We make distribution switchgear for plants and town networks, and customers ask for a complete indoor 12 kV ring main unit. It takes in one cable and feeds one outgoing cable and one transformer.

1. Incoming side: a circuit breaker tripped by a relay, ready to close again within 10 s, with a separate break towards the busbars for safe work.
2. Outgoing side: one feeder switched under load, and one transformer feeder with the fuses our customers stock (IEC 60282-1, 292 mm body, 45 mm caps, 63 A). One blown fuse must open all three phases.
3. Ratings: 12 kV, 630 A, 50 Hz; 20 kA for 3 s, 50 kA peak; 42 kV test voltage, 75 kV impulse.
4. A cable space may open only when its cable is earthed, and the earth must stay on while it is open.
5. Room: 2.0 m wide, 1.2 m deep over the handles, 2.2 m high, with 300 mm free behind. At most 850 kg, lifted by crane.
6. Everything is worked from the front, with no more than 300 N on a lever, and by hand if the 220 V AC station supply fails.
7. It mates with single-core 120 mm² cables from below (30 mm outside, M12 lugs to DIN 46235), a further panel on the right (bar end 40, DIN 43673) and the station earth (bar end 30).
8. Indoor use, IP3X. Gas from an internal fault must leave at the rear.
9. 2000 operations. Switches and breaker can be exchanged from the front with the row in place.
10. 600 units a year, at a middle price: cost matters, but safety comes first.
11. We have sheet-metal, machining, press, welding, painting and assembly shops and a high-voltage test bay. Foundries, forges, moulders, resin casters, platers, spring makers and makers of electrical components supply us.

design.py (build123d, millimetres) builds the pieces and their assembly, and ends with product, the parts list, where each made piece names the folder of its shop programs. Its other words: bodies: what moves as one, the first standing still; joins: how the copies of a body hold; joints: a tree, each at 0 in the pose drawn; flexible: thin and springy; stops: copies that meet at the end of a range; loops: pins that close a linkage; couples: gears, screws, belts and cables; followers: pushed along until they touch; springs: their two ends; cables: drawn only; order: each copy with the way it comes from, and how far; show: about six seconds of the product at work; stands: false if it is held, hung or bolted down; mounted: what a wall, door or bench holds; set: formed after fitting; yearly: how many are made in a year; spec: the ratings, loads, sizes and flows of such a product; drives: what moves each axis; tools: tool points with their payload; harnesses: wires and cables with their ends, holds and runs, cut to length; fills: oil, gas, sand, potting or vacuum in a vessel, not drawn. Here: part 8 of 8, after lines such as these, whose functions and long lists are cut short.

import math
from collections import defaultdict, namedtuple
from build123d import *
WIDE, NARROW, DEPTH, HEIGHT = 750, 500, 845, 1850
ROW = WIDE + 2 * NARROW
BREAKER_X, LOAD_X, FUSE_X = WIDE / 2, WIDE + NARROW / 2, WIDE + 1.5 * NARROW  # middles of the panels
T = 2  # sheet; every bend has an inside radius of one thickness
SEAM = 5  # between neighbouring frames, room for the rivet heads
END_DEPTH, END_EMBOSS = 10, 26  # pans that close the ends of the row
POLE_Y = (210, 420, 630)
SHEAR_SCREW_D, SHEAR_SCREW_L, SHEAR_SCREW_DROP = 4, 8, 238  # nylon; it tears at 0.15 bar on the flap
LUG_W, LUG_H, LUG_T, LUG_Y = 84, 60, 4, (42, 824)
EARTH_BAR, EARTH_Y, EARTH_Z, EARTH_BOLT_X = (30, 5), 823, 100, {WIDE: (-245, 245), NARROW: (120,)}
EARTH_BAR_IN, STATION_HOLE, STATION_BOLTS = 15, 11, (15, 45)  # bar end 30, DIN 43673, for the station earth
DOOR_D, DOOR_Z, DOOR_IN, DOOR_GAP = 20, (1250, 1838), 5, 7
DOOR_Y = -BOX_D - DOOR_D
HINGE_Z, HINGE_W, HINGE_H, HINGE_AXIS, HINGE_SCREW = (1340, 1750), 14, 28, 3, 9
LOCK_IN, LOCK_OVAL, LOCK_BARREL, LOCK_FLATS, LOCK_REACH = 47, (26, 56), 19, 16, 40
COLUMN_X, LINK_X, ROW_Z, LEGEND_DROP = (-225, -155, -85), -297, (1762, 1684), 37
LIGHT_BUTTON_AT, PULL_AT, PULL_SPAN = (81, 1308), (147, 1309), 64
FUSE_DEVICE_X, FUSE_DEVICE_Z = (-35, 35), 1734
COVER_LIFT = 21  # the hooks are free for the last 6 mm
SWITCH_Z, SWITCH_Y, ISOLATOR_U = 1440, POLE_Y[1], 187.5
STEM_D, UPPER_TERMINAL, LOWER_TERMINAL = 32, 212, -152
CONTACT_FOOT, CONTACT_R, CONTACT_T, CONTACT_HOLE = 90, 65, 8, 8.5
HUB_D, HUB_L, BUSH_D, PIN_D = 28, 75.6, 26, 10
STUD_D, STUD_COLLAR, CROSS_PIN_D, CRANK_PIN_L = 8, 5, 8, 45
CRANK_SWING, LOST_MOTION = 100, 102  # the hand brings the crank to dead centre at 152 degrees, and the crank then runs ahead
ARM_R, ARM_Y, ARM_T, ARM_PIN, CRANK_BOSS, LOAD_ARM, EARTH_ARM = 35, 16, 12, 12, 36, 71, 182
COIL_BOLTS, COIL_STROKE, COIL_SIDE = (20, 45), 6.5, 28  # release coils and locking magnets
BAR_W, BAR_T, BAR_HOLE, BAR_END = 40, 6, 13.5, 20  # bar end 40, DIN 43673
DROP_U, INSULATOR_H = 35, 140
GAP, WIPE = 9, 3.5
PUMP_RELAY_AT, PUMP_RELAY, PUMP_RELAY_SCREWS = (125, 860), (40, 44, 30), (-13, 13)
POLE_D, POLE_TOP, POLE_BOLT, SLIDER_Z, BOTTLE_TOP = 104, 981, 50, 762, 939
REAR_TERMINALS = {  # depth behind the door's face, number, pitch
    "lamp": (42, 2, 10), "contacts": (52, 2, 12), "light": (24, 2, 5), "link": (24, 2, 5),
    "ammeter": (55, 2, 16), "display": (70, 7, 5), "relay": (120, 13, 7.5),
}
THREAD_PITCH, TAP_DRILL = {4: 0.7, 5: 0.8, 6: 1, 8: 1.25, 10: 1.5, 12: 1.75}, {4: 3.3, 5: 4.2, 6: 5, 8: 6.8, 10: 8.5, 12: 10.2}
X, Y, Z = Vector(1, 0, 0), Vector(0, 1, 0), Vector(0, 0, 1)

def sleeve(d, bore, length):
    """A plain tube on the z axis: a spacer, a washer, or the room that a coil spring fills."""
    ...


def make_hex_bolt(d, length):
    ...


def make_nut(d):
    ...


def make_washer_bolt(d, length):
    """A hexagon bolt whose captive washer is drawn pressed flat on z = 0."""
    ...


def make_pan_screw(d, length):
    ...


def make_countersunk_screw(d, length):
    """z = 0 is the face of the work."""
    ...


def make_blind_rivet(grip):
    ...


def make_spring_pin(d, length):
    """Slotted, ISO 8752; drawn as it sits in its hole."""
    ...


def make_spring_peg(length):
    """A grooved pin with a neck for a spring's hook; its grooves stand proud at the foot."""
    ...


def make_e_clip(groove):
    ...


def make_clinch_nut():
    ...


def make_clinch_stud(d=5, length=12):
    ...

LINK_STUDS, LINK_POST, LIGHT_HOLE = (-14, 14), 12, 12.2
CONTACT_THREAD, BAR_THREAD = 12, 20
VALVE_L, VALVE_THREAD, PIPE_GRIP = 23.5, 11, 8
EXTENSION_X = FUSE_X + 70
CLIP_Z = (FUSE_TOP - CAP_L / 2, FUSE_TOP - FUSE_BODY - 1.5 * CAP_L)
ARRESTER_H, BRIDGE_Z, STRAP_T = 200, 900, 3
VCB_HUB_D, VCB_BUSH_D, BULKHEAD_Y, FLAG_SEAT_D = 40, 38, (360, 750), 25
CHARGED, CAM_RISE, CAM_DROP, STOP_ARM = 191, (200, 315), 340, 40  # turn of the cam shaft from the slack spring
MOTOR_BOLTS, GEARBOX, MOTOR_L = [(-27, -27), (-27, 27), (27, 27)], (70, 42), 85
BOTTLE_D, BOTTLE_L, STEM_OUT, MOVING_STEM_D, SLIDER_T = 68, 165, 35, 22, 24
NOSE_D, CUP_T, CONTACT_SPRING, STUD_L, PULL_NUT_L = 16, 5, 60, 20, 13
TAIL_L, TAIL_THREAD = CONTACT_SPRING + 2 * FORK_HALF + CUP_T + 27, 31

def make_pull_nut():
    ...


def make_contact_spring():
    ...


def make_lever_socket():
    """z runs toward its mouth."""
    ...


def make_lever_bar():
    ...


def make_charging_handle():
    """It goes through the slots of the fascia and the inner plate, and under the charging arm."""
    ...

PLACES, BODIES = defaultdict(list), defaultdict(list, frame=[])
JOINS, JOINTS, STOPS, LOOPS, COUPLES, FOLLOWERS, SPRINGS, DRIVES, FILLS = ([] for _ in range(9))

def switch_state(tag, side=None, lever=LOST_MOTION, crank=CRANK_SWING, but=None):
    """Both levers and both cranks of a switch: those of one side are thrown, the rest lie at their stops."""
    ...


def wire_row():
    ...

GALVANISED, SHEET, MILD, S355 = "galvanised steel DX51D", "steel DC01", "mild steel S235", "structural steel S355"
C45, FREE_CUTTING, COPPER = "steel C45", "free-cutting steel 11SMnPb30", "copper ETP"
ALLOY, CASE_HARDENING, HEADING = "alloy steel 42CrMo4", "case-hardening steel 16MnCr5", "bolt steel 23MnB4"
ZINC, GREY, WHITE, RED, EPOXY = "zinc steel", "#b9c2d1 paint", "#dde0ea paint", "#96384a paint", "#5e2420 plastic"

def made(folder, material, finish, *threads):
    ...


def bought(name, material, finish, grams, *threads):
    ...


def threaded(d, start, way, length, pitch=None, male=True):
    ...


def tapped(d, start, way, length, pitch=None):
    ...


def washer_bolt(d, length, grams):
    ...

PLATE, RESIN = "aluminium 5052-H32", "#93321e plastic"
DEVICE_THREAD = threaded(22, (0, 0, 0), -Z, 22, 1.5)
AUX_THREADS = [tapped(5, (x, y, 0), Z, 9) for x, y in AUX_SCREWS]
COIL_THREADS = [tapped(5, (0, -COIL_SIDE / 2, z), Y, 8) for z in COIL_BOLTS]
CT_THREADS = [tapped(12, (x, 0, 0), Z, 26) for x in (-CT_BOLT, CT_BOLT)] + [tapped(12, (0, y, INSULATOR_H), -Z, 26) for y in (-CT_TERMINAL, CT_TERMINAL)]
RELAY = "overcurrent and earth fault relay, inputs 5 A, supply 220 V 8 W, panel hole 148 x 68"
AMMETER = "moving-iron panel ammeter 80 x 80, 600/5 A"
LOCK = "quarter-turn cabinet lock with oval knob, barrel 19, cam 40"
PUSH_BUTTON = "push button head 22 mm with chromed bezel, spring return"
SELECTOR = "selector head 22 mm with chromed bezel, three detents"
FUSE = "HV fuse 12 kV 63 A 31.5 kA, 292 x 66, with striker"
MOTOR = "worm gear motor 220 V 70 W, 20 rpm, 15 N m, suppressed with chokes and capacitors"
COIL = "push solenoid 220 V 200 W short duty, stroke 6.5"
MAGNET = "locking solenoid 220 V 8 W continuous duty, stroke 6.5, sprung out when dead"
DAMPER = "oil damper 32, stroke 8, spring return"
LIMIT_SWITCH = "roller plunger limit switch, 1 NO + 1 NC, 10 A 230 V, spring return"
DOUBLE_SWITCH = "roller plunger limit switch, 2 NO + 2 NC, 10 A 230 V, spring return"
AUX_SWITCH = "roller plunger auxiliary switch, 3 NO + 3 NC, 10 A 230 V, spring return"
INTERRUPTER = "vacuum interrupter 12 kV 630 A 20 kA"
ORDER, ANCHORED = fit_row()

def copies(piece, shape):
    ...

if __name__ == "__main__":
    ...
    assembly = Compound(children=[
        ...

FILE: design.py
        *copies("Contact spring", make_contact_spring()),  # Contact spring
        *copies("Pull nut", make_pull_nut()),  # Pull nut
        *copies("Lever socket", make_lever_socket()),  # Lever socket
        *copies("Lever bar", make_lever_bar()),  # Lever bar
        *copies("Charging handle", make_charging_handle()),  # Charging handle
        *copies("Blind rivet", make_blind_rivet(2 * T)),  # Blind rivet
        *copies("Frame screw", make_pan_screw(6.3, 13)),  # Frame screw
        *copies("Handle screw", make_pan_screw(4.8, 16)),  # Handle screw
        *copies("Screw M5x10", make_pan_screw(5, 10)),  # Screw M5x10
        *copies("Countersunk screw M5x10", make_countersunk_screw(5, 10)),  # Countersunk screw M5x10
        *copies("Blade screw", make_pan_screw(6, 35)),  # Blade screw
        *copies("Bolt M6x12", make_hex_bolt(6, 12)),  # Bolt M6x12
        *copies("Bolt M8x16", make_hex_bolt(8, 16)),  # Bolt M8x16
        *copies("Bolt M8x20", make_hex_bolt(8, 20)),  # Bolt M8x20
        *copies("Bolt M8x30", make_hex_bolt(8, 30)),  # Bolt M8x30
        *copies("Bolt M8x100", make_hex_bolt(8, 100)),  # Bolt M8x100
        *copies("Bolt M12x25", make_hex_bolt(12, 25)),  # Bolt M12x25
        *copies("Washer bolt M8x16", make_washer_bolt(8, 16)),  # Washer bolt M8x16
        *copies("Washer bolt M8x20", make_washer_bolt(8, 20)),  # Washer bolt M8x20

        *copies("Washer bolt M8x30", make_washer_bolt(8, 30)),  # Washer bolt M8x30
        *copies("Washer bolt M8x35", make_washer_bolt(8, 35)),  # Washer bolt M8x35
        *copies("Washer bolt M8x50", make_washer_bolt(8, 50)),  # Washer bolt M8x50
        *copies("Washer bolt M12x25", make_washer_bolt(12, 25)),  # Washer bolt M12x25
        *copies("Washer bolt M12x30", make_washer_bolt(12, 30)),  # Washer bolt M12x30
        *copies("Nut M5", make_nut(5)),  # Nut M5
        *copies("Clinch stud", make_clinch_stud()),  # Clinch stud
        *copies("Pillar stud", make_clinch_stud(8, 15)),  # Pillar stud
        *copies("Clinch nut", make_clinch_nut()),  # Clinch nut
        *copies("Nut M8", make_nut(8)),  # Nut M8
        *copies("Nut M12", make_nut(12)),  # Nut M12
        *copies("Shaft washer", sleeve(30, 8.4, T)),  # Shaft washer
        *copies("Cross pin", make_spring_pin(CROSS_PIN_D, HUB_D)),  # Cross pin
        *copies("Lever pin", make_spring_pin(PIN_D, VCB_HUB_D)),  # Lever pin
        *copies("Crank spring pin", make_spring_pin(4, CRANK_BOSS)),  # Crank spring pin
        *copies("Lever peg", make_spring_peg(16)),  # Lever peg
        *copies("Anchor peg", make_spring_peg(25)),  # Anchor peg
        *copies("E-clip 6", make_e_clip(6)),  # E-clip 6
        *copies("E-clip 8", make_e_clip(8)),  # E-clip 8
        *copies("E-clip 9", make_e_clip(9)),  # E-clip 9
    ])


def switching(lever, crank):
    return {**switch_state("load", "closing", lever, crank), **switch_state("fuse", "earth", lever, crank)}


SHOWN_DOORS = ("breaker door", "meter door", "load door", "fuse door")

product = {
    "name": "12 kV ring main unit, three panels",
    "yearly": 600,
    "pieces": {
        # Frames
        "Left wall": made("left_wall", GALVANISED, ZINC),
        "Right wall": made("right_wall", GALVANISED, ZINC),
        "Wide floor": made("wide_floor", GALVANISED, ZINC),
        "Narrow floor": made("narrow_floor", GALVANISED, ZINC),
        "Wide deck": made("wide_deck", GALVANISED, ZINC),
        "Narrow deck": made("narrow_deck", GALVANISED, ZINC),
        "Wide partition": made("wide_partition", GALVANISED, ZINC),
        "Narrow partition": made("narrow_partition", GALVANISED, ZINC),
        "Fuse partition": made("fuse_partition", GALVANISED, ZINC),
        "Wide lintel": made("wide_lintel", GALVANISED, ZINC),
        "Narrow lintel": made("narrow_lintel", GALVANISED, ZINC),
        "Fuse lintel": made("fuse_lintel", GALVANISED, ZINC),
        "Wide plinth": made("wide_plinth", GALVANISED, ZINC),
        "Narrow plinth": made("narrow_plinth", GALVANISED, ZINC),
        "Wide rear wall": made("wide_rear_wall", GALVANISED, ZINC),
        "Narrow rear wall": made("narrow_rear_wall", GALVANISED, ZINC),
        "Relief flap": made("relief_flap", GALVANISED, ZINC),
        "Flap hinge wall leaf": bought("steel strap hinge 250 x 50 x 2", "steel", ZINC, 135),
        "Flap hinge flap leaf": bought("steel strap hinge 250 x 50 x 2", "steel", ZINC, 120),
        "Shear screw": bought("nylon pan head screw M4 x 8", "PA6", "white plastic", 0.2, threaded(SHEAR_SCREW_D, (0, 0, 0), -Z, SHEAR_SCREW_L)),
        "Wide roof": made("wide_roof", GALVANISED, ZINC),
        "Narrow roof": made("narrow_roof", GALVANISED, ZINC),
        "Lifting lug": made("lifting_lug", MILD, WHITE),
        "End cover": made("end_cover", SHEET, GREY),
        "Box end cover": made("box_end_cover", SHEET, GREY),
        "Coupling spacer": bought("spacer sleeve 20 x 8.4 x 5", "steel", ZINC, 10),
        # Control boxes
        "Box side": made("box_side", SHEET, GREY),
        "Wide box top": made("wide_box_top", SHEET, GREY),
        "Narrow box top": made("narrow_box_top", SHEET, GREY),
        "Wide box bottom": made("wide_box_bottom", SHEET, GREY),
        "Narrow box bottom": made("narrow_box_bottom", SHEET, GREY),
        "Mullion": made("mullion", SHEET, GREY),
        "Door rest": bought("self-adhesive rubber door rest 30 x 7 x 16", "rubber EPDM", "black rubber", 4),
        "Grommet": {**bought("push-in rubber cable bush with tapered lip, hole 25, bore 19, for a wall of 2", "rubber", "black rubber", 2.4), "flexible": True},
        "Box grommet": {**bought("push-in rubber cable bush with tapered lip, hole 25, bore 19, for a double wall of 9", "rubber", "black rubber", 4.2), "flexible": True},
        "Slot seal": bought("self-adhesive rubber seal 54 x 30 x 3, slit for a flat bar 30", "rubber EPDM", "black rubber", 5.7),
        "DIN rail": bought("DIN rail 35 x 7.5, 260 long", "steel", ZINC, 90),
        "Terminal row": bought("row of 21 rail terminals 4 mm2 32 A with end clips", "PA6-GF30 V0", "light grey plastic", 194),
        "Miniature circuit breaker": bought("circuit breaker 2-pole C6 230 V with rail clip", "PA6-GF30 V0", "white plastic", 136),
        "Room lamp": bought("snap-in LED cabinet lamp 230 V 3 W, screw terminals", "PC V0", "white plastic", 60),
        # Doors and their instruments
        "Relay door": made("relay_door", SHEET, GREY),
        "Meter door": made("meter_door", SHEET, GREY),
        "Load door": made("load_door", SHEET, GREY),
        "Fuse door": made("fuse_door", SHEET, GREY),
        "Breaker door": made("breaker_door", SHEET, GREY),
        "Breaker door pane": made("breaker_door_pane", "acrylic", "clear"),
        "Tie bracket": made("tie_bracket", SHEET, GREY),
        "Tie strip": made("tie_strip", SHEET, GREY),
        "Sight pane": made("sight_pane", "acrylic", "clear"),
        "Short header strip": made("short_header_strip", PLATE, RED),
        "Long header strip": made("long_header_strip", PLATE, RED),
        "Instruction plate": made("instruction_plate", PLATE, "aluminium"),
        "Switch instruction plate": made("switch_instruction_plate", PLATE, "aluminium"),
        "Position plate": made("position_plate", PLATE, "#d2bf45 paint"),
        "Warning plate": made("warning_plate", PLATE, "#9c3a38 paint"),
        "Load tag": made("socket_tag", PLATE, "#b02c48 paint"),
        "Earth tag": made("socket_tag", PLATE, "#2f6f66 paint"),
        "Legend plate": made("legend_plate", PLATE, WHITE),
        "Hinge leaf": bought("cabinet corner hinge 28, stops at 110 degrees", "zinc", "black paint", 26),
        "Hinge lug": bought("cabinet corner hinge 28, stops at 110 degrees", "steel", ZINC, 22, tapped(5, (HINGE_SCREW, 0, HINGE_AXIS - DOOR_D), Z, 9)),
        "Lock housing": bought(LOCK, "zinc", "black paint", 60, threaded(LOCK_BARREL, (0, 0, 0), -Z, 21, 1)),
        "Lock knob": bought(LOCK, "zinc", "black paint", 40),
        "Lock ring nut": bought(LOCK, "steel", ZINC, 7, tapped(LOCK_BARREL, (0, 0, 0), Z, 4, 1)),
        "Lock cam": bought(LOCK, "steel", ZINC, 18),
        "Pull handle": bought("chromed bow handle 64, M5", "steel", "chrome", 45, *[tapped(5, (side * PULL_SPAN / 2, 0, 0), Z, 10) for side in (-1, 1)]),
        "Protection relay": bought(RELAY, "PC-ABS V0", "#6a6f7b plastic", 900),
        "Relay screen": bought(RELAY, "PC", "#2b2f36 plastic", 12),
        "Voltage display": bought("live-line display 12 kV with interlock contact, supply 220 V 2 W, panel hole 92 x 45", "PC-ABS V0", "#262c35 plastic", 220),
        "Ammeter": bought(AMMETER, "PC V0", "#2f3442 plastic", 200),
        "Ammeter dial": bought(AMMETER, "aluminium", WHITE, 18),
        "Indicator case": made("indicator_case", "PC-ABS V0", "#1c212b plastic"),
        "Indicator board": made("indicator_board", "FR4", "green plastic"),
        "Board screw": {"bought": "TAPPING 2.9x6.5"},
        "Amber lamp": bought("signal lamp 22 mm, LED, 230 V AC, amber, screw terminals", "PA6", "#d98f3f plastic", 17, DEVICE_THREAD),
        "Red lamp": bought("signal lamp 22 mm, LED, 230 V AC, red, screw terminals", "PA6", "#a81f38 plastic", 17, DEVICE_THREAD),
        "Green lamp": bought("signal lamp 22 mm, LED, 230 V AC, green, screw terminals", "PA6", "#2f9a85 plastic", 17, DEVICE_THREAD),
        "Lamp nut": bought("ring nut M22 x 1.5", "PA6", "black plastic", 2, tapped(22, (0, 0, 0), Z, 5, 1.5)),
        "Button bezel": bought(PUSH_BUTTON, "PA6", "chrome", 14, DEVICE_THREAD),
        "Red button": bought(PUSH_BUTTON, "PC", "#962c48 plastic", 3),
        "Green button": bought(PUSH_BUTTON, "PC", "#2f6f66 plastic", 3),
        "Selector bezel": bought(SELECTOR, "PA6", "chrome", 14, DEVICE_THREAD),
        "Selector knob": bought(SELECTOR, "PA6", "black plastic", 7),
        "Contact block": bought("contact block for 22 mm devices, 10 A 230 V", "PA6", "grey plastic", 25, tapped(22, (0, 0, 0), Z, 22, 1.5)),
        "Trip link": bought("trip isolating link 20 A 380 V, two studs M5", "bakelite and brass", "#7a1f38 plastic", 35, *[threaded(5, (0, y, 0), -Z, 14) for y in LINK_STUDS]),
        "Light button": bought("latching push switch 12 mm, 2 A 250 V, screw terminals", "PA6", "#6b2440 plastic", 8, threaded(12, (0, 0, 0), -Z, REAR_TERMINALS["light"][0], 0.75)),
        "Light button nut": bought("ring nut M12 x 0.75", "brass", "chrome", 2.2, tapped(12, (0, 0, 0), Z, 3, 0.75)),
        # Cable covers
        "Wide cable cover": made("wide_cable_cover", SHEET, GREY),
        "Narrow cable cover": made("narrow_cable_cover", SHEET, GREY),
        "Wide cover cap": made("wide_cover_cap", SHEET, GREY),
        "Narrow cover cap": made("narrow_cover_cap", SHEET, GREY),
        "Hook strip": made("hook_strip", SHEET, GREY),
        "Lattice pane": made("lattice_pane", "PC", "#1a1f29 plastic"),
        "Wide cover handle": made("wide_cover_handle", "PA6-GF30", "#222a38 plastic"),
        "Narrow cover handle": made("narrow_cover_handle", "PA6-GF30", "#222a38 plastic"),
        "Rating plate": made("rating_plate", PLATE, "#45433f paint"),
        # Gas switches
        "Lower shell": made("lower_shell", "cast epoxy", EPOXY),
        "Upper shell": made("upper_shell", "cast epoxy", EPOXY),
        "Rotor": made("rotor", "cast epoxy", EPOXY),
        "Upper terminal stem": made("upper_stem", COPPER, "silver", tapped(8, (0, 0, 0), Z, CONTACT_THREAD), tapped(12, (0, 0, UPPER_TERMINAL - CONTACT_FOOT), -Z, BAR_THREAD)),
        "Lower terminal stem": made("lower_stem", COPPER, "silver", tapped(8, (0, 0, 0), Z, CONTACT_THREAD), tapped(12, (0, 0, -LOWER_TERMINAL - CONTACT_FOOT), -Z, BAR_THREAD)),
        "Earth terminal stem": made("earth_stem", COPPER, "copper"),
        "Nose insert": made("nose_insert", "brass C360", "brass"),
        "Port insert": made("port_insert", "brass C360", "brass"),
        "Fixed contact": made("fixed_contact", COPPER, "silver"),
        "Contact blade": made("contact_blade", COPPER, "silver"),
        "Blade spring": made("blade_spring", "spring steel", "blackened steel"),
        "Flange clamp bar": made("clamp_bar", MILD, ZINC),
        "Flange seal": bought("EPDM O-ring 512 x 4, drawn squeezed in its groove", "rubber EPDM", "black rubber", 24),
        "Bursting disc": bought("bursting disc DN 36, 2 bar, nickel foil in a stainless ring for casting in", "stainless steel", "stainless steel", 65),
        "Port seal": bought("bonded seal M10, 16 x 10.7 x 1.5, EPDM lip", "steel and EPDM", ZINC, 1.1),
        "Shaft seal": bought("rotary shaft seal 25 x 35 x 7", "rubber EPDM", "black rubber", 6),
        "Gland bush": bought("sintered bronze bush 25 x 35 x 16", "sintered bronze", "bronze", 50),
        "Drive stub": made("drive_stub", "stainless steel 303", "stainless steel"),
        "Switch mounting plate": made("switch_mounting_plate", MILD, ZINC),
        "Isolator mounting plate": made("isolator_mounting_plate", MILD, ZINC),
        "Fill valve": bought("SF6 filling valve M10 with 8 mm compression outlet", "brass", "brass", 60, threaded(10, (0, 0, 0), -Z, VALVE_THREAD)),
        "Switch gauge pipe": made("switch_gauge_pipe", "stainless steel 304", "stainless steel"),
        "Isolator gauge pipe": made("isolator_gauge_pipe", "stainless steel 304", "stainless steel"),
        "Gas gauge": bought("SF6 density gauge 63, -1 to 1.5 bar, 8 mm compression inlet", "stainless steel", "chrome", 200),
        "Gas gauge dial": bought("SF6 density gauge 63, -1 to 1.5 bar, 8 mm compression inlet", "aluminium", "#8d8583 paint", 8),
        # Switch mechanisms
        "Switch rear plate": made("switch_rear_plate", MILD, ZINC),
        "Switch front plate": made("switch_front_plate", MILD, ZINC),
        "Isolator rear plate": made("isolator_rear_plate", MILD, ZINC),
        "Isolator front plate": made("isolator_front_plate", MILD, ZINC),
        "Mechanism pillar": made("mechanism_pillar", S355, ZINC),
        "Switch anchor pillar": made("switch_anchor_pillar", S355, ZINC),
        "Plate spacer": made("plate_spacer", MILD, ZINC),
        "Stop pin": made("stop_pin", C45, ZINC),
        "Pivot stud": made("pivot_stud", HEADING, ZINC),
        "Link pin": made("link_pin", C45, ZINC),
        "Crank pin": made("crank_pin", ALLOY, "blackened steel"),
        "Main shaft": made("main_shaft", C45, ZINC),
        "Operating shaft": made("operating_shaft", C45, "blackened steel"),
        "Short operating shaft": made("short_operating_shaft", C45, "blackened steel"),
        "Crank journal": made("crank_journal", C45, "blackened steel"),
        "Crank hub": made("crank_hub", S355, ZINC),
        "Coupled crank hub": made("coupled_crank_hub", S355, ZINC),
        "Crank plate": made("crank_plate", S355, ZINC),
        "Spring rod": made("spring_rod", C45, ZINC),
        "Spring tube": made("spring_tube", C45, ZINC),
        "Toggle spring": made("toggle_spring", "spring steel", "blackened steel"),
        "Closing link": made("closing_link", S355, ZINC),
        "Earth link": made("earth_link", S355, ZINC),
        "Sector": made("sector", S355, ZINC),
        "Shaft sleeve": made("shaft_sleeve", S355, ZINC),
        "Dog hub": made("dog_hub", S355, ZINC),
        "Dog arm": made("dog_arm", S355, ZINC),
        "Spring arm": made("spring_arm", S355, ZINC),
        "Arm pin": made("arm_pin", C45, ZINC),
        "Arm stop": made("arm_stop", S355, ZINC),
        "Hook pin": made("hook_pin", S355, ZINC),
        "Opening spring": made("opening_spring", "spring steel", "blackened steel"),
        "Latch disc": made("latch_disc", C45, "blackened steel"),
        "Trip pawl": made("trip_pawl", C45, "blackened steel"),
        "Trip rod": made("trip_rod", C45, ZINC),
        "Trip button": made("trip_button", "acetal (POM)", "#c8352e plastic"),
        "Button spring": made("button_spring", "spring steel", ZINC),
        "Lever spring": made("lever_spring", "spring steel", ZINC),
        "Detent cam": made("detent_cam", C45, "blackened steel"),
        "Locking lever": made("locking_lever", C45, "blackened steel"),
        "Socket shutter": made("socket_shutter", SHEET, WHITE),
        "Position pointer": made("position_pointer", SHEET, RED),
        "Switch cover bolt": made("switch_cover_bolt", MILD, ZINC),
        "Isolator cover bolt": made("isolator_cover_bolt", MILD, ZINC),
        "Switch cover quadrant": made("switch_cover_quadrant", S355, ZINC),
        "Isolator cover quadrant": made("isolator_cover_quadrant", S355, ZINC),
        "Bolt spring": made("bolt_spring", "spring steel", ZINC),
        "Gear hub": made("gear_hub", S355, ZINC),
        "Isolator pinion": made("isolator_pinion", S355, ZINC),
        "Isolator wheel": made("isolator_wheel", S355, ZINC),
        "Interlock disc": made("interlock_disc", S355, ZINC),
        "Isolator dial": made("isolator_dial", S355, "blackened steel"),
        "Grooved pin": bought("grooved pin ISO 8745, 5 x 24", "steel", ZINC, 3.7),
        "Guide stud": made("guide_stud", FREE_CUTTING, ZINC),
        "Interlock bolt": made("interlock_bolt", MILD, ZINC),
        "Shaft bush": bought("flanged sintered bronze bush 20 x 26 x 6", "sintered bronze", "bronze", 12),
        "Limit switch": bought(LIMIT_SWITCH, "PA6-GF30 V0", "grey plastic", 28, *AUX_THREADS),
        "Limit switch roller": bought(LIMIT_SWITCH, "steel", ZINC, 6),
        "Double limit switch": bought(DOUBLE_SWITCH, "PA6-GF30 V0", "grey plastic", 50, *AUX_THREADS),
        "Double limit switch roller": bought(DOUBLE_SWITCH, "steel", ZINC, 6),
        "Locking magnet": bought(MAGNET, "steel and copper", "black paint", 230, *COIL_THREADS),
        "Locking magnet plunger": bought(MAGNET, "steel", ZINC, 50),
        # Conductors and cable compartments
        "Busbar A": made("busbar", COPPER, "#d8b81e paint"),
        "Busbar B": made("busbar", COPPER, "#2c8a4a paint"),
        "Busbar C": made("busbar", COPPER, "#c0281e paint"),
        "Dropper": made("dropper", COPPER, "copper"),
        "Upper fuse bar": made("upper_fuse_bar", COPPER, "copper"),
        "Lower fuse bar": made("lower_fuse_bar", COPPER, "copper"),
        "Earthing tongue": made("earthing_tongue", COPPER, "silver"),
        "Upper breaker link": made("upper_breaker_link", COPPER, "copper"),
        "Lower breaker link": made("lower_breaker_link", COPPER, "copper"),
        "Arrester strap": made("arrester_strap", COPPER, "copper"),
        "Cable bar": made("cable_bar", COPPER, "copper"),
        "Earth bar": made("earth_bar", COPPER, "copper"),
        "Earth riser": made("earth_riser", COPPER, "copper"),
        "Earth comb": made("earth_comb", COPPER, "copper"),
        "Earth bar spacer": bought("spacer sleeve 20 x 8.4 x 15", "brass", "brass", 33),
        "Breaker panel rail": made("breaker_panel_rail", GALVANISED, ZINC),
        "Switch panel rail": made("switch_panel_rail", GALVANISED, ZINC),
        "Sensing insulator": bought("capacitive post insulator 12 kV, 140 high, M12", "cast epoxy", RESIN, 950, tapped(12, (0, 0, 0), Z, 26), tapped(12, (0, 0, INSULATOR_H), -Z, 26)),
        "Current transformer": bought("cast resin current transformer 12 kV, 600/5 A, 10 VA", "cast epoxy, copper and steel", RESIN, 8500, *CT_THREADS),
        "Surge arrester": bought("metal oxide surge arrester 17 kV 5 kA, silicone housed", "zinc oxide and silicone", RESIN, 1300, tapped(12, (0, 0, 0), Z, 26), tapped(8, (0, 0, ARRESTER_H), -Z, 16)),
        "Cable tail": bought("12 kV XLPE cable 1 x 120 mm2 with indoor termination", "copper and XLPE", "#8c3626 plastic", 1300),
        "Cable lug": bought("cable lug 120 mm2 M12", "copper", "silver", 110),
        "Cable cone": bought("slit cone grommet for an 80 hole, cable 30", "rubber EPDM", "black rubber", 40),
        "Cable bracket": made("cable_bracket", GALVANISED, ZINC),
        "Cable saddle": bought("aluminium cable saddle 30", "aluminium", "aluminium", 16),
        "Fuse body": bought(FUSE, "porcelain", "#6a3220 paint", 1900),
        "Fuse cap": bought(FUSE, "silver-plated copper", "silver", 120),
        "Fuse striker cap": bought(FUSE, "silver-plated copper", "silver", 140),
        "Fuse clip": {**bought("spring clip for a 45 mm fuse cap, 200 A, silver-plated", "phosphor bronze", "silver", 28), "flexible": True},
        "Trip shaft": made("trip_shaft", "pultruded GRP", "#c9c48a plastic"),
        "Trip spindle": made("trip_spindle", C45, ZINC),
        "Trip flap": made("trip_flap", "GPO-3 laminate", "#a8352c plastic"),
        "Trip finger": made("trip_finger", S355, ZINC),
        "Trip hanger": made("trip_hanger", GALVANISED, ZINC),
        "Earthing bracket": made("earthing_bracket", GALVANISED, ZINC),
        "Short earthing bracket": made("short_earthing_bracket", GALVANISED, ZINC),
        "Earthing shaft": made("earthing_shaft", S355, ZINC),
        "Earthing crank": made("earthing_crank", S355, ZINC),
        "Earthing rod": made("earthing_rod", S355, ZINC),
        "Cranked earthing rod": made("cranked_earthing_rod", S355, ZINC),
        "Rod pin": made("rod_pin", C45, ZINC),
        "Blade carrier": made("blade_carrier", S355, ZINC),
        "Earthing blade": made("earthing_blade", COPPER, "silver"),
        "Tapped earthing blade": made("tapped_earthing_blade", COPPER, "silver"),
        "Shorting link": made("shorting_link", COPPER, "copper"),
        "Jaw spacer": bought("spacer sleeve 10 x 6.4 x 5.5", "brass", "brass", 2.2),
        # Vacuum breaker
        "Breaker stand": made("breaker_stand", GALVANISED, ZINC),
        "Breaker runway": made("breaker_runway", GALVANISED, ZINC),
        "Breaker chassis": made("breaker_chassis", MILD, WHITE),
        "Bulkhead": made("bulkhead", MILD, WHITE),
        "Breaker case": made("breaker_case", MILD, WHITE),
        "Rod guide": made("rod_guide", MILD, WHITE),
        "Inner plate": made("inner_plate", MILD, ZINC),
        "Breaker fascia": made("breaker_fascia", SHEET, WHITE),
        "Fascia strip": made("fascia_strip", PLATE, RED),
        "Position flag": made("position_flag", SHEET, "#2f6f66 paint"),
        "Closed target": made("closed_target", SHEET, RED),
        "Flag pane": made("flag_pane", "acrylic", "clear"),
        "Operations counter": bought("snap-in pulse counter, 5 digits, 220 V 1 W", "PC", "light grey plastic", 25),
        "Charge indicator": bought("snap-in flag indicator 220 V 1 W", "PC", "#4a5560 plastic", 30),
        "Control socket": bought("snap-in feed-through header, 10 ways at 5.08, 12 A 320 V", "PA6 V0", "green plastic", 25),
        "Breaker shaft": made("breaker_shaft", C45, ZINC),
        "Breaker shaft bush": bought("flanged sintered bronze bush 32 x 38 x 6", "sintered bronze", "bronze", 21),
        "Rocker hub": made("rocker_hub", S355, ZINC),
        "Rocker": made("rocker", S355, ZINC),
        "Holding arm": made("holding_arm", S355, ZINC),
        "Cam roller": bought("stud-type needle track roller 24 x 12, plain stud 10", "bearing steel", "steel", 50),
        "Pole lever hub": made("pole_lever_hub", S355, ZINC),
        "Pole lever": made("pole_lever", S355, ZINC),
        "Cam shaft": made("cam_shaft", C45, ZINC),
        "Cam hub": made("cam_hub", CASE_HARDENING, "blackened steel"),
        "Closing cam": made("closing_cam", CASE_HARDENING, "blackened steel"),
        "Stop arm": made("stop_arm", C45, "blackened steel"),
        "Closing crank": made("closing_crank", S355, ZINC),
        "Charging arm": made("charging_arm", S355, ZINC),
        "Hand clutch": bought("drawn cup roller clutch HF3020, 30 x 37 x 20, 90 N m", "bearing steel", "steel", 48),
        "Charging gear": made("charging_gear", C45, "blackened steel"),
        "One-way clutch": bought("sprag clutch bearing CSK20, 20 x 47 x 14", "bearing steel", "steel", 110),
        "Motor pinion": made("motor_pinion", C45, "blackened steel"),
        "Charging motor case": bought(MOTOR, "aluminium and steel", "dark grey paint", 1300, *[tapped(6, (x, y, 0), Z, 12) for x, y in MOTOR_BOLTS]),
        "Charging motor shaft": bought(MOTOR, "steel", "steel", 35),
        "Latch axle": made("latch_axle", C45, ZINC),
        "Closing latch": made("closing_latch", C45, "blackened steel"),
        "Trip latch": made("trip_latch", ALLOY, "blackened steel"),
        "Trip latch spring": made("trip_latch_spring", "spring steel", ZINC),
        "Release rod": made("release_rod", C45, ZINC),
        "Breaker closing button": made("breaker_button", "acetal (POM)", "#b02c48 plastic"),
        "Breaker trip button": made("breaker_button", "acetal (POM)", "#2f6f66 plastic"),
        "Release coil": bought(COIL, "steel and copper", "black paint", 230, *COIL_THREADS),
        "Release coil plunger": bought(COIL, "steel", ZINC, 50),
        "Auxiliary switch": bought(AUX_SWITCH, "PA6-GF30 V0", "grey plastic", 70, *AUX_THREADS),
        "Auxiliary switch roller": bought(AUX_SWITCH, "steel", ZINC, 6),
        "Anti-pumping relay": bought("self-holding relay 220 V 2 W, changeover contact 10 A, screw terminals", "PA6-GF30 V0", "grey plastic", 70, *[tapped(5, (0, y, 0), Z, 9) for y in PUMP_RELAY_SCREWS]),
        "Damper body": bought(DAMPER, "steel", "blackened steel", 170, tapped(8, (0, 0, 0), Z, 14)),
        "Damper plunger": bought(DAMPER, "steel", "chrome", 25),
        "Breaker pillar": made("breaker_pillar", FREE_CUTTING, ZINC),
        "Breaker anchor pillar": made("breaker_anchor_pillar", FREE_CUTTING, ZINC),
        "Spring post": made("spring_post", C45, ZINC),
        "Closing crank pin": made("closing_crank_pin", S355, ZINC),
        "Closing spring rod": made("closing_spring_rod", C45, ZINC),
        "Closing spring tube": made("closing_spring_tube", C45, ZINC),
        "Closing spring": made("closing_spring", "spring steel", "blackened steel"),
        "Breaker opening spring": made("breaker_opening_spring", "spring steel", "blackened steel"),
        "Interlock rod": made("interlock_rod", FREE_CUTTING, ZINC),
        "Vacuum interrupter bottle": bought(INTERRUPTER, "alumina and stainless steel", "white ceramic", 1100, tapped(10, (0, 0, 0), Z, 25)),
        "Vacuum interrupter stem": bought(INTERRUPTER, "copper", "copper", 300, tapped(10, (0, 0, BOTTLE_L + STEM_OUT), -Z, 25)),
        "Pole head": made("pole_head", COPPER, "silver", threaded(10, (0, 0, -STUD_L), Z, STUD_L - 2 * THREAD_PITCH[10]), tapped(12, (0, 0, POLE_TOP - BOTTLE_TOP), -Z, BAR_THREAD)),
        "Sliding terminal": made("sliding_terminal", COPPER, "silver"),
        "Contact band": {**bought("louvred contact band for a 22 mm stem, 800 A, silver-plated", "beryllium copper", "silver", 8), "flexible": True},
        "Pole housing": made("pole_housing", "cast epoxy", EPOXY),
        "Insulating rod": made("insulating_rod", "cast epoxy", EPOXY),
        "Rod tail": made("rod_tail", C45, ZINC, threaded(12, (0, 0, -TAIL_L - 5), Z, TAIL_THREAD)),
        "Rod stud": made("rod_stud", C45, ZINC, threaded(10, (0, 0, -STUD_L), Z, STUD_L - 2 * THREAD_PITCH[10])),
        "Spring cup": made("spring_cup", C45, ZINC),
        "Contact spring": bought("die spring heavy duty, hole 32, rod 16, 64 long, 212 N/mm", "spring steel", "#b02c28 paint", 140),
        "Pull nut": made("pull_nut", C45, ZINC, tapped(12, (0, 0, 0), Z, PULL_NUT_L)),
        # Hand levers
        "Lever socket": made("lever_socket", S355, ZINC),
        "Lever bar": made("lever_bar", S355, ZINC),
        "Charging handle": made("charging_handle", S355, ZINC),
        # Fasteners
        "Blind rivet": {**bought("closed-end steel blind rivet 4.8 x 9.5, grip 3.5 to 5", "mild steel", ZINC, 2.3), "set": True},
        "Frame screw": {"bought": "TAPPING 6.3x13"},
        "Handle screw": {"bought": "TAPPING 4.8x16"},
        "Screw M5x10": {"bought": "ISO7045 M5x10"},
        "Countersunk screw M5x10": bought("countersunk screw M5 x 10 with cross recess, DIN 965", "steel", ZINC, 1.6, threaded(5, (0, 0, -2.25), -Z, 7.5)),
        "Blade screw": {"bought": "ISO7045 M6x35"},
        "Bolt M6x12": {"bought": "ISO4017 M6x12"},
        "Bolt M8x16": {"bought": "ISO4017 M8x16"},
        "Bolt M8x20": {"bought": "ISO4017 M8x20"},
        "Bolt M8x30": {"bought": "ISO4017 M8x30"},
        "Bolt M8x100": {"bought": "ISO4017 M8x100"},
        "Bolt M12x25": {"bought": "ISO4017 M12x25"},
        "Washer bolt M8x16": washer_bolt(8, 16, 15),
        "Washer bolt M8x20": washer_bolt(8, 20, 16),
        "Washer bolt M8x30": washer_bolt(8, 30, 19),
        "Washer bolt M8x35": washer_bolt(8, 35, 21),
        "Washer bolt M8x50": washer_bolt(8, 50, 26),
        "Washer bolt M12x25": washer_bolt(12, 25, 48),
        "Washer bolt M12x30": washer_bolt(12, 30, 52),
        "Nut M5": {"bought": "ISO4032 M5"},
        "Clinch stud": {"bought": "STUD M5x12", "finish": GREY},
        "Pillar stud": {"bought": "STUD M8x15"},
        "Clinch nut": bought("self-clinching nut M8", "steel", ZINC, 5, tapped(8, (0, 0, -1.9), Z, 7.9)),
        "Nut M8": {"bought": "ISO4032 M8"},
        "Nut M12": {"bought": "ISO4032 M12"},
        "Shaft washer": bought("large washer 8.4 x 30 x 2", "steel", ZINC, 10),
        "Cross pin": bought("slotted spring pin ISO 8752, 8 x 28", "spring steel", "blackened steel", 6.5),
        "Lever pin": bought("slotted spring pin ISO 8752, 10 x 40", "spring steel", "blackened steel", 14),
        "Crank spring pin": bought("slotted spring pin ISO 8752, 4 x 36", "spring steel", "blackened steel", 2.1),
        "Lever peg": bought("grooved pin with neck DIN 1469, 5 x 16", "steel", ZINC, 2.3),
        "Anchor peg": bought("grooved pin with neck DIN 1469, 5 x 25", "steel", ZINC, 3.7),
        "E-clip 6": {"bought": "DIN6799 6"},
        "E-clip 8": {"bought": "DIN6799 8"},
        "E-clip 9": {"bought": "DIN6799 9"},
    },
    "bodies": BODIES,
    "joins": JOINS,
    "joints": JOINTS,
    "stops": STOPS,
    "loops": LOOPS,
    "couples": COUPLES,
    "followers": FOLLOWERS,
    "springs": SPRINGS,
    "drives": DRIVES,
    "fills": FILLS,
    # Main circuit, 12 kV 630 A: incoming cable, current transformer, breaker, isolator, busbars; from there through the load switch,
    # and through the switch and its 63 A fuses, to the outgoing cables.
    # Auxiliary supply, 220 V from the station by way of the battery unit, 500 VA, which stands beside the row and is not drawn;
    # looped through the terminals of each control box and fused in the breaker and switch-fuse panels:
    # charging motor 70 W, closing and trip coils 200 W, relay 8 W, voltage display 2 W, counter and flag 1 W each, four signal lamps, the cable room's lamp.
    # The limit switch on the cam shaft stops the motor and lights the amber lamp; the auxiliary switch cuts off the breaker's two coils and
    # works its red and green lamps and the counter; the limit switch on the switch-fuse cuts off that panel's trip coil, 200 W.
    # Interlocks: the isolator's travel switch feeds the closing circuit and the closing lock, 8 W; the anti-pumping relay, 2 W, and the cam shaft's
    # limit switch lie in the closing circuit; the voltage display's contact feeds the earthing lock, 8 W. Both locks are drawn pulled in.
    # Measuring: 5 A from each current transformer to its ammeter and the relay; each sensing insulator to its indicator.
    "cables": [],
    "harnesses": wire_row(),
    "order": ORDER,
    "stands": False,
    "mounted": ANCHORED,
    "show": [
        {"move": {f"{door} lock": 90 for door in SHOWN_DOORS}, "seconds": 0.4},
        {"move": dict.fromkeys(SHOWN_DOORS, 90), "seconds": 1.2},
        {"move": {"breaker isolator lever": 90}, "seconds": 0.7},
        {"move": {"breaker cam": CHARGED - 1}, "seconds": 1.1, "steady": True},
        {"move": {"closing coil": COIL_STROKE}, "seconds": 0.2},
        {"move": {"breaker cam": CAM_RISE[1]}, "seconds": 0.4},
        {"move": {"closing coil": 0, **switching(LOST_MOTION, 0)}, "seconds": 0.4},
        {"move": switching(LOST_MOTION, CRANK_SWING / 2), "seconds": 0.7},
        {"move": switching(LOST_MOTION - CRANK_SWING / 2, CRANK_SWING), "seconds": 0.3},
        {"move": {"fuse cover": COVER_LIFT, "trip coil": COIL_STROKE}, "seconds": 0.4},
        {"move": {"breaker cam": 360}, "seconds": 0.3},
    ],
    "spec": {
        "size": [ROW + 2 * END_DEPTH - SEAM, None, HEIGHT + LUG_H],
        "grams": 720000,
        "volts": 12000, "amps": 630, "hz": 50, "ka": 20, "bil_kv": 75, "watts_lost": 500, "cooling": "AN", "ip": "IP3X",
        "mates": [
            ["Fuse body-1", "HV fuse 292"],
            ["Fuse clip-1", "HV clips 292", [FUSE_X, POLE_Y[0], sum(CLIP_Z) / 2], [0, 0, -1]],
            ["Busbar A-1", "bar end 40", [EXTENSION_X + BAR_END, POLE_Y[0], SWITCH_Z + UPPER_TERMINAL + BAR_T], [0, 0, 1]],
            ["Earth bar-1", "bar end 30", [EARTH_BAR_IN + STATION_BOLTS[0], EARTH_Y, EARTH_Z], [0, -1, 0]],
            ["Cable lug-1", "lug M12"],
            ["DIN rail-1", "DIN rail"],
            ["Miniature circuit breaker-1", "DIN foot"],
            ["Relay door-1", "22 mm hole", [BREAKER_X + COLUMN_X[0], DOOR_Y, ROW_Z[0]], [0, -1, 0]],
            ["Fuse door-1", "22 mm hole", [FUSE_X + FUSE_DEVICE_X[0], DOOR_Y, FUSE_DEVICE_Z], [0, -1, 0]],
            ["Red lamp-1", "22 mm device"],
        ],
        "swap": {"pull": [-1, 0, 0], "grip": "Fuse body-1", "release": "spring clips", "live": False, "tools": False},
        "work": [{"drive": "breaker cam", "by": "motor", "out": "breaker spring cup B", "travel": GAP + WIPE, "newtons": 1500, "rated": 56000}],
        "loads": [
            {"in": "Lower shell-1", "bar": 0.4},
            {"on": "Lifting lug-7", "newtons": 1000, "way": [0, 0, 1]},  # half of the switch-fuse panel
            {"on": "Busbar B-1", "newtons": 1200, "way": [0, 1, 0], "at": [(LOAD_X + FUSE_X) / 2, POLE_Y[1], SWITCH_Z + UPPER_TERMINAL + BAR_T / 2]},  # one span at 50 kA peak
            {"joint": "breaker isolator lever", "newton_metres": 30},
            {"joint": "load closing lever", "newton_metres": 65},
        ],
    },
}
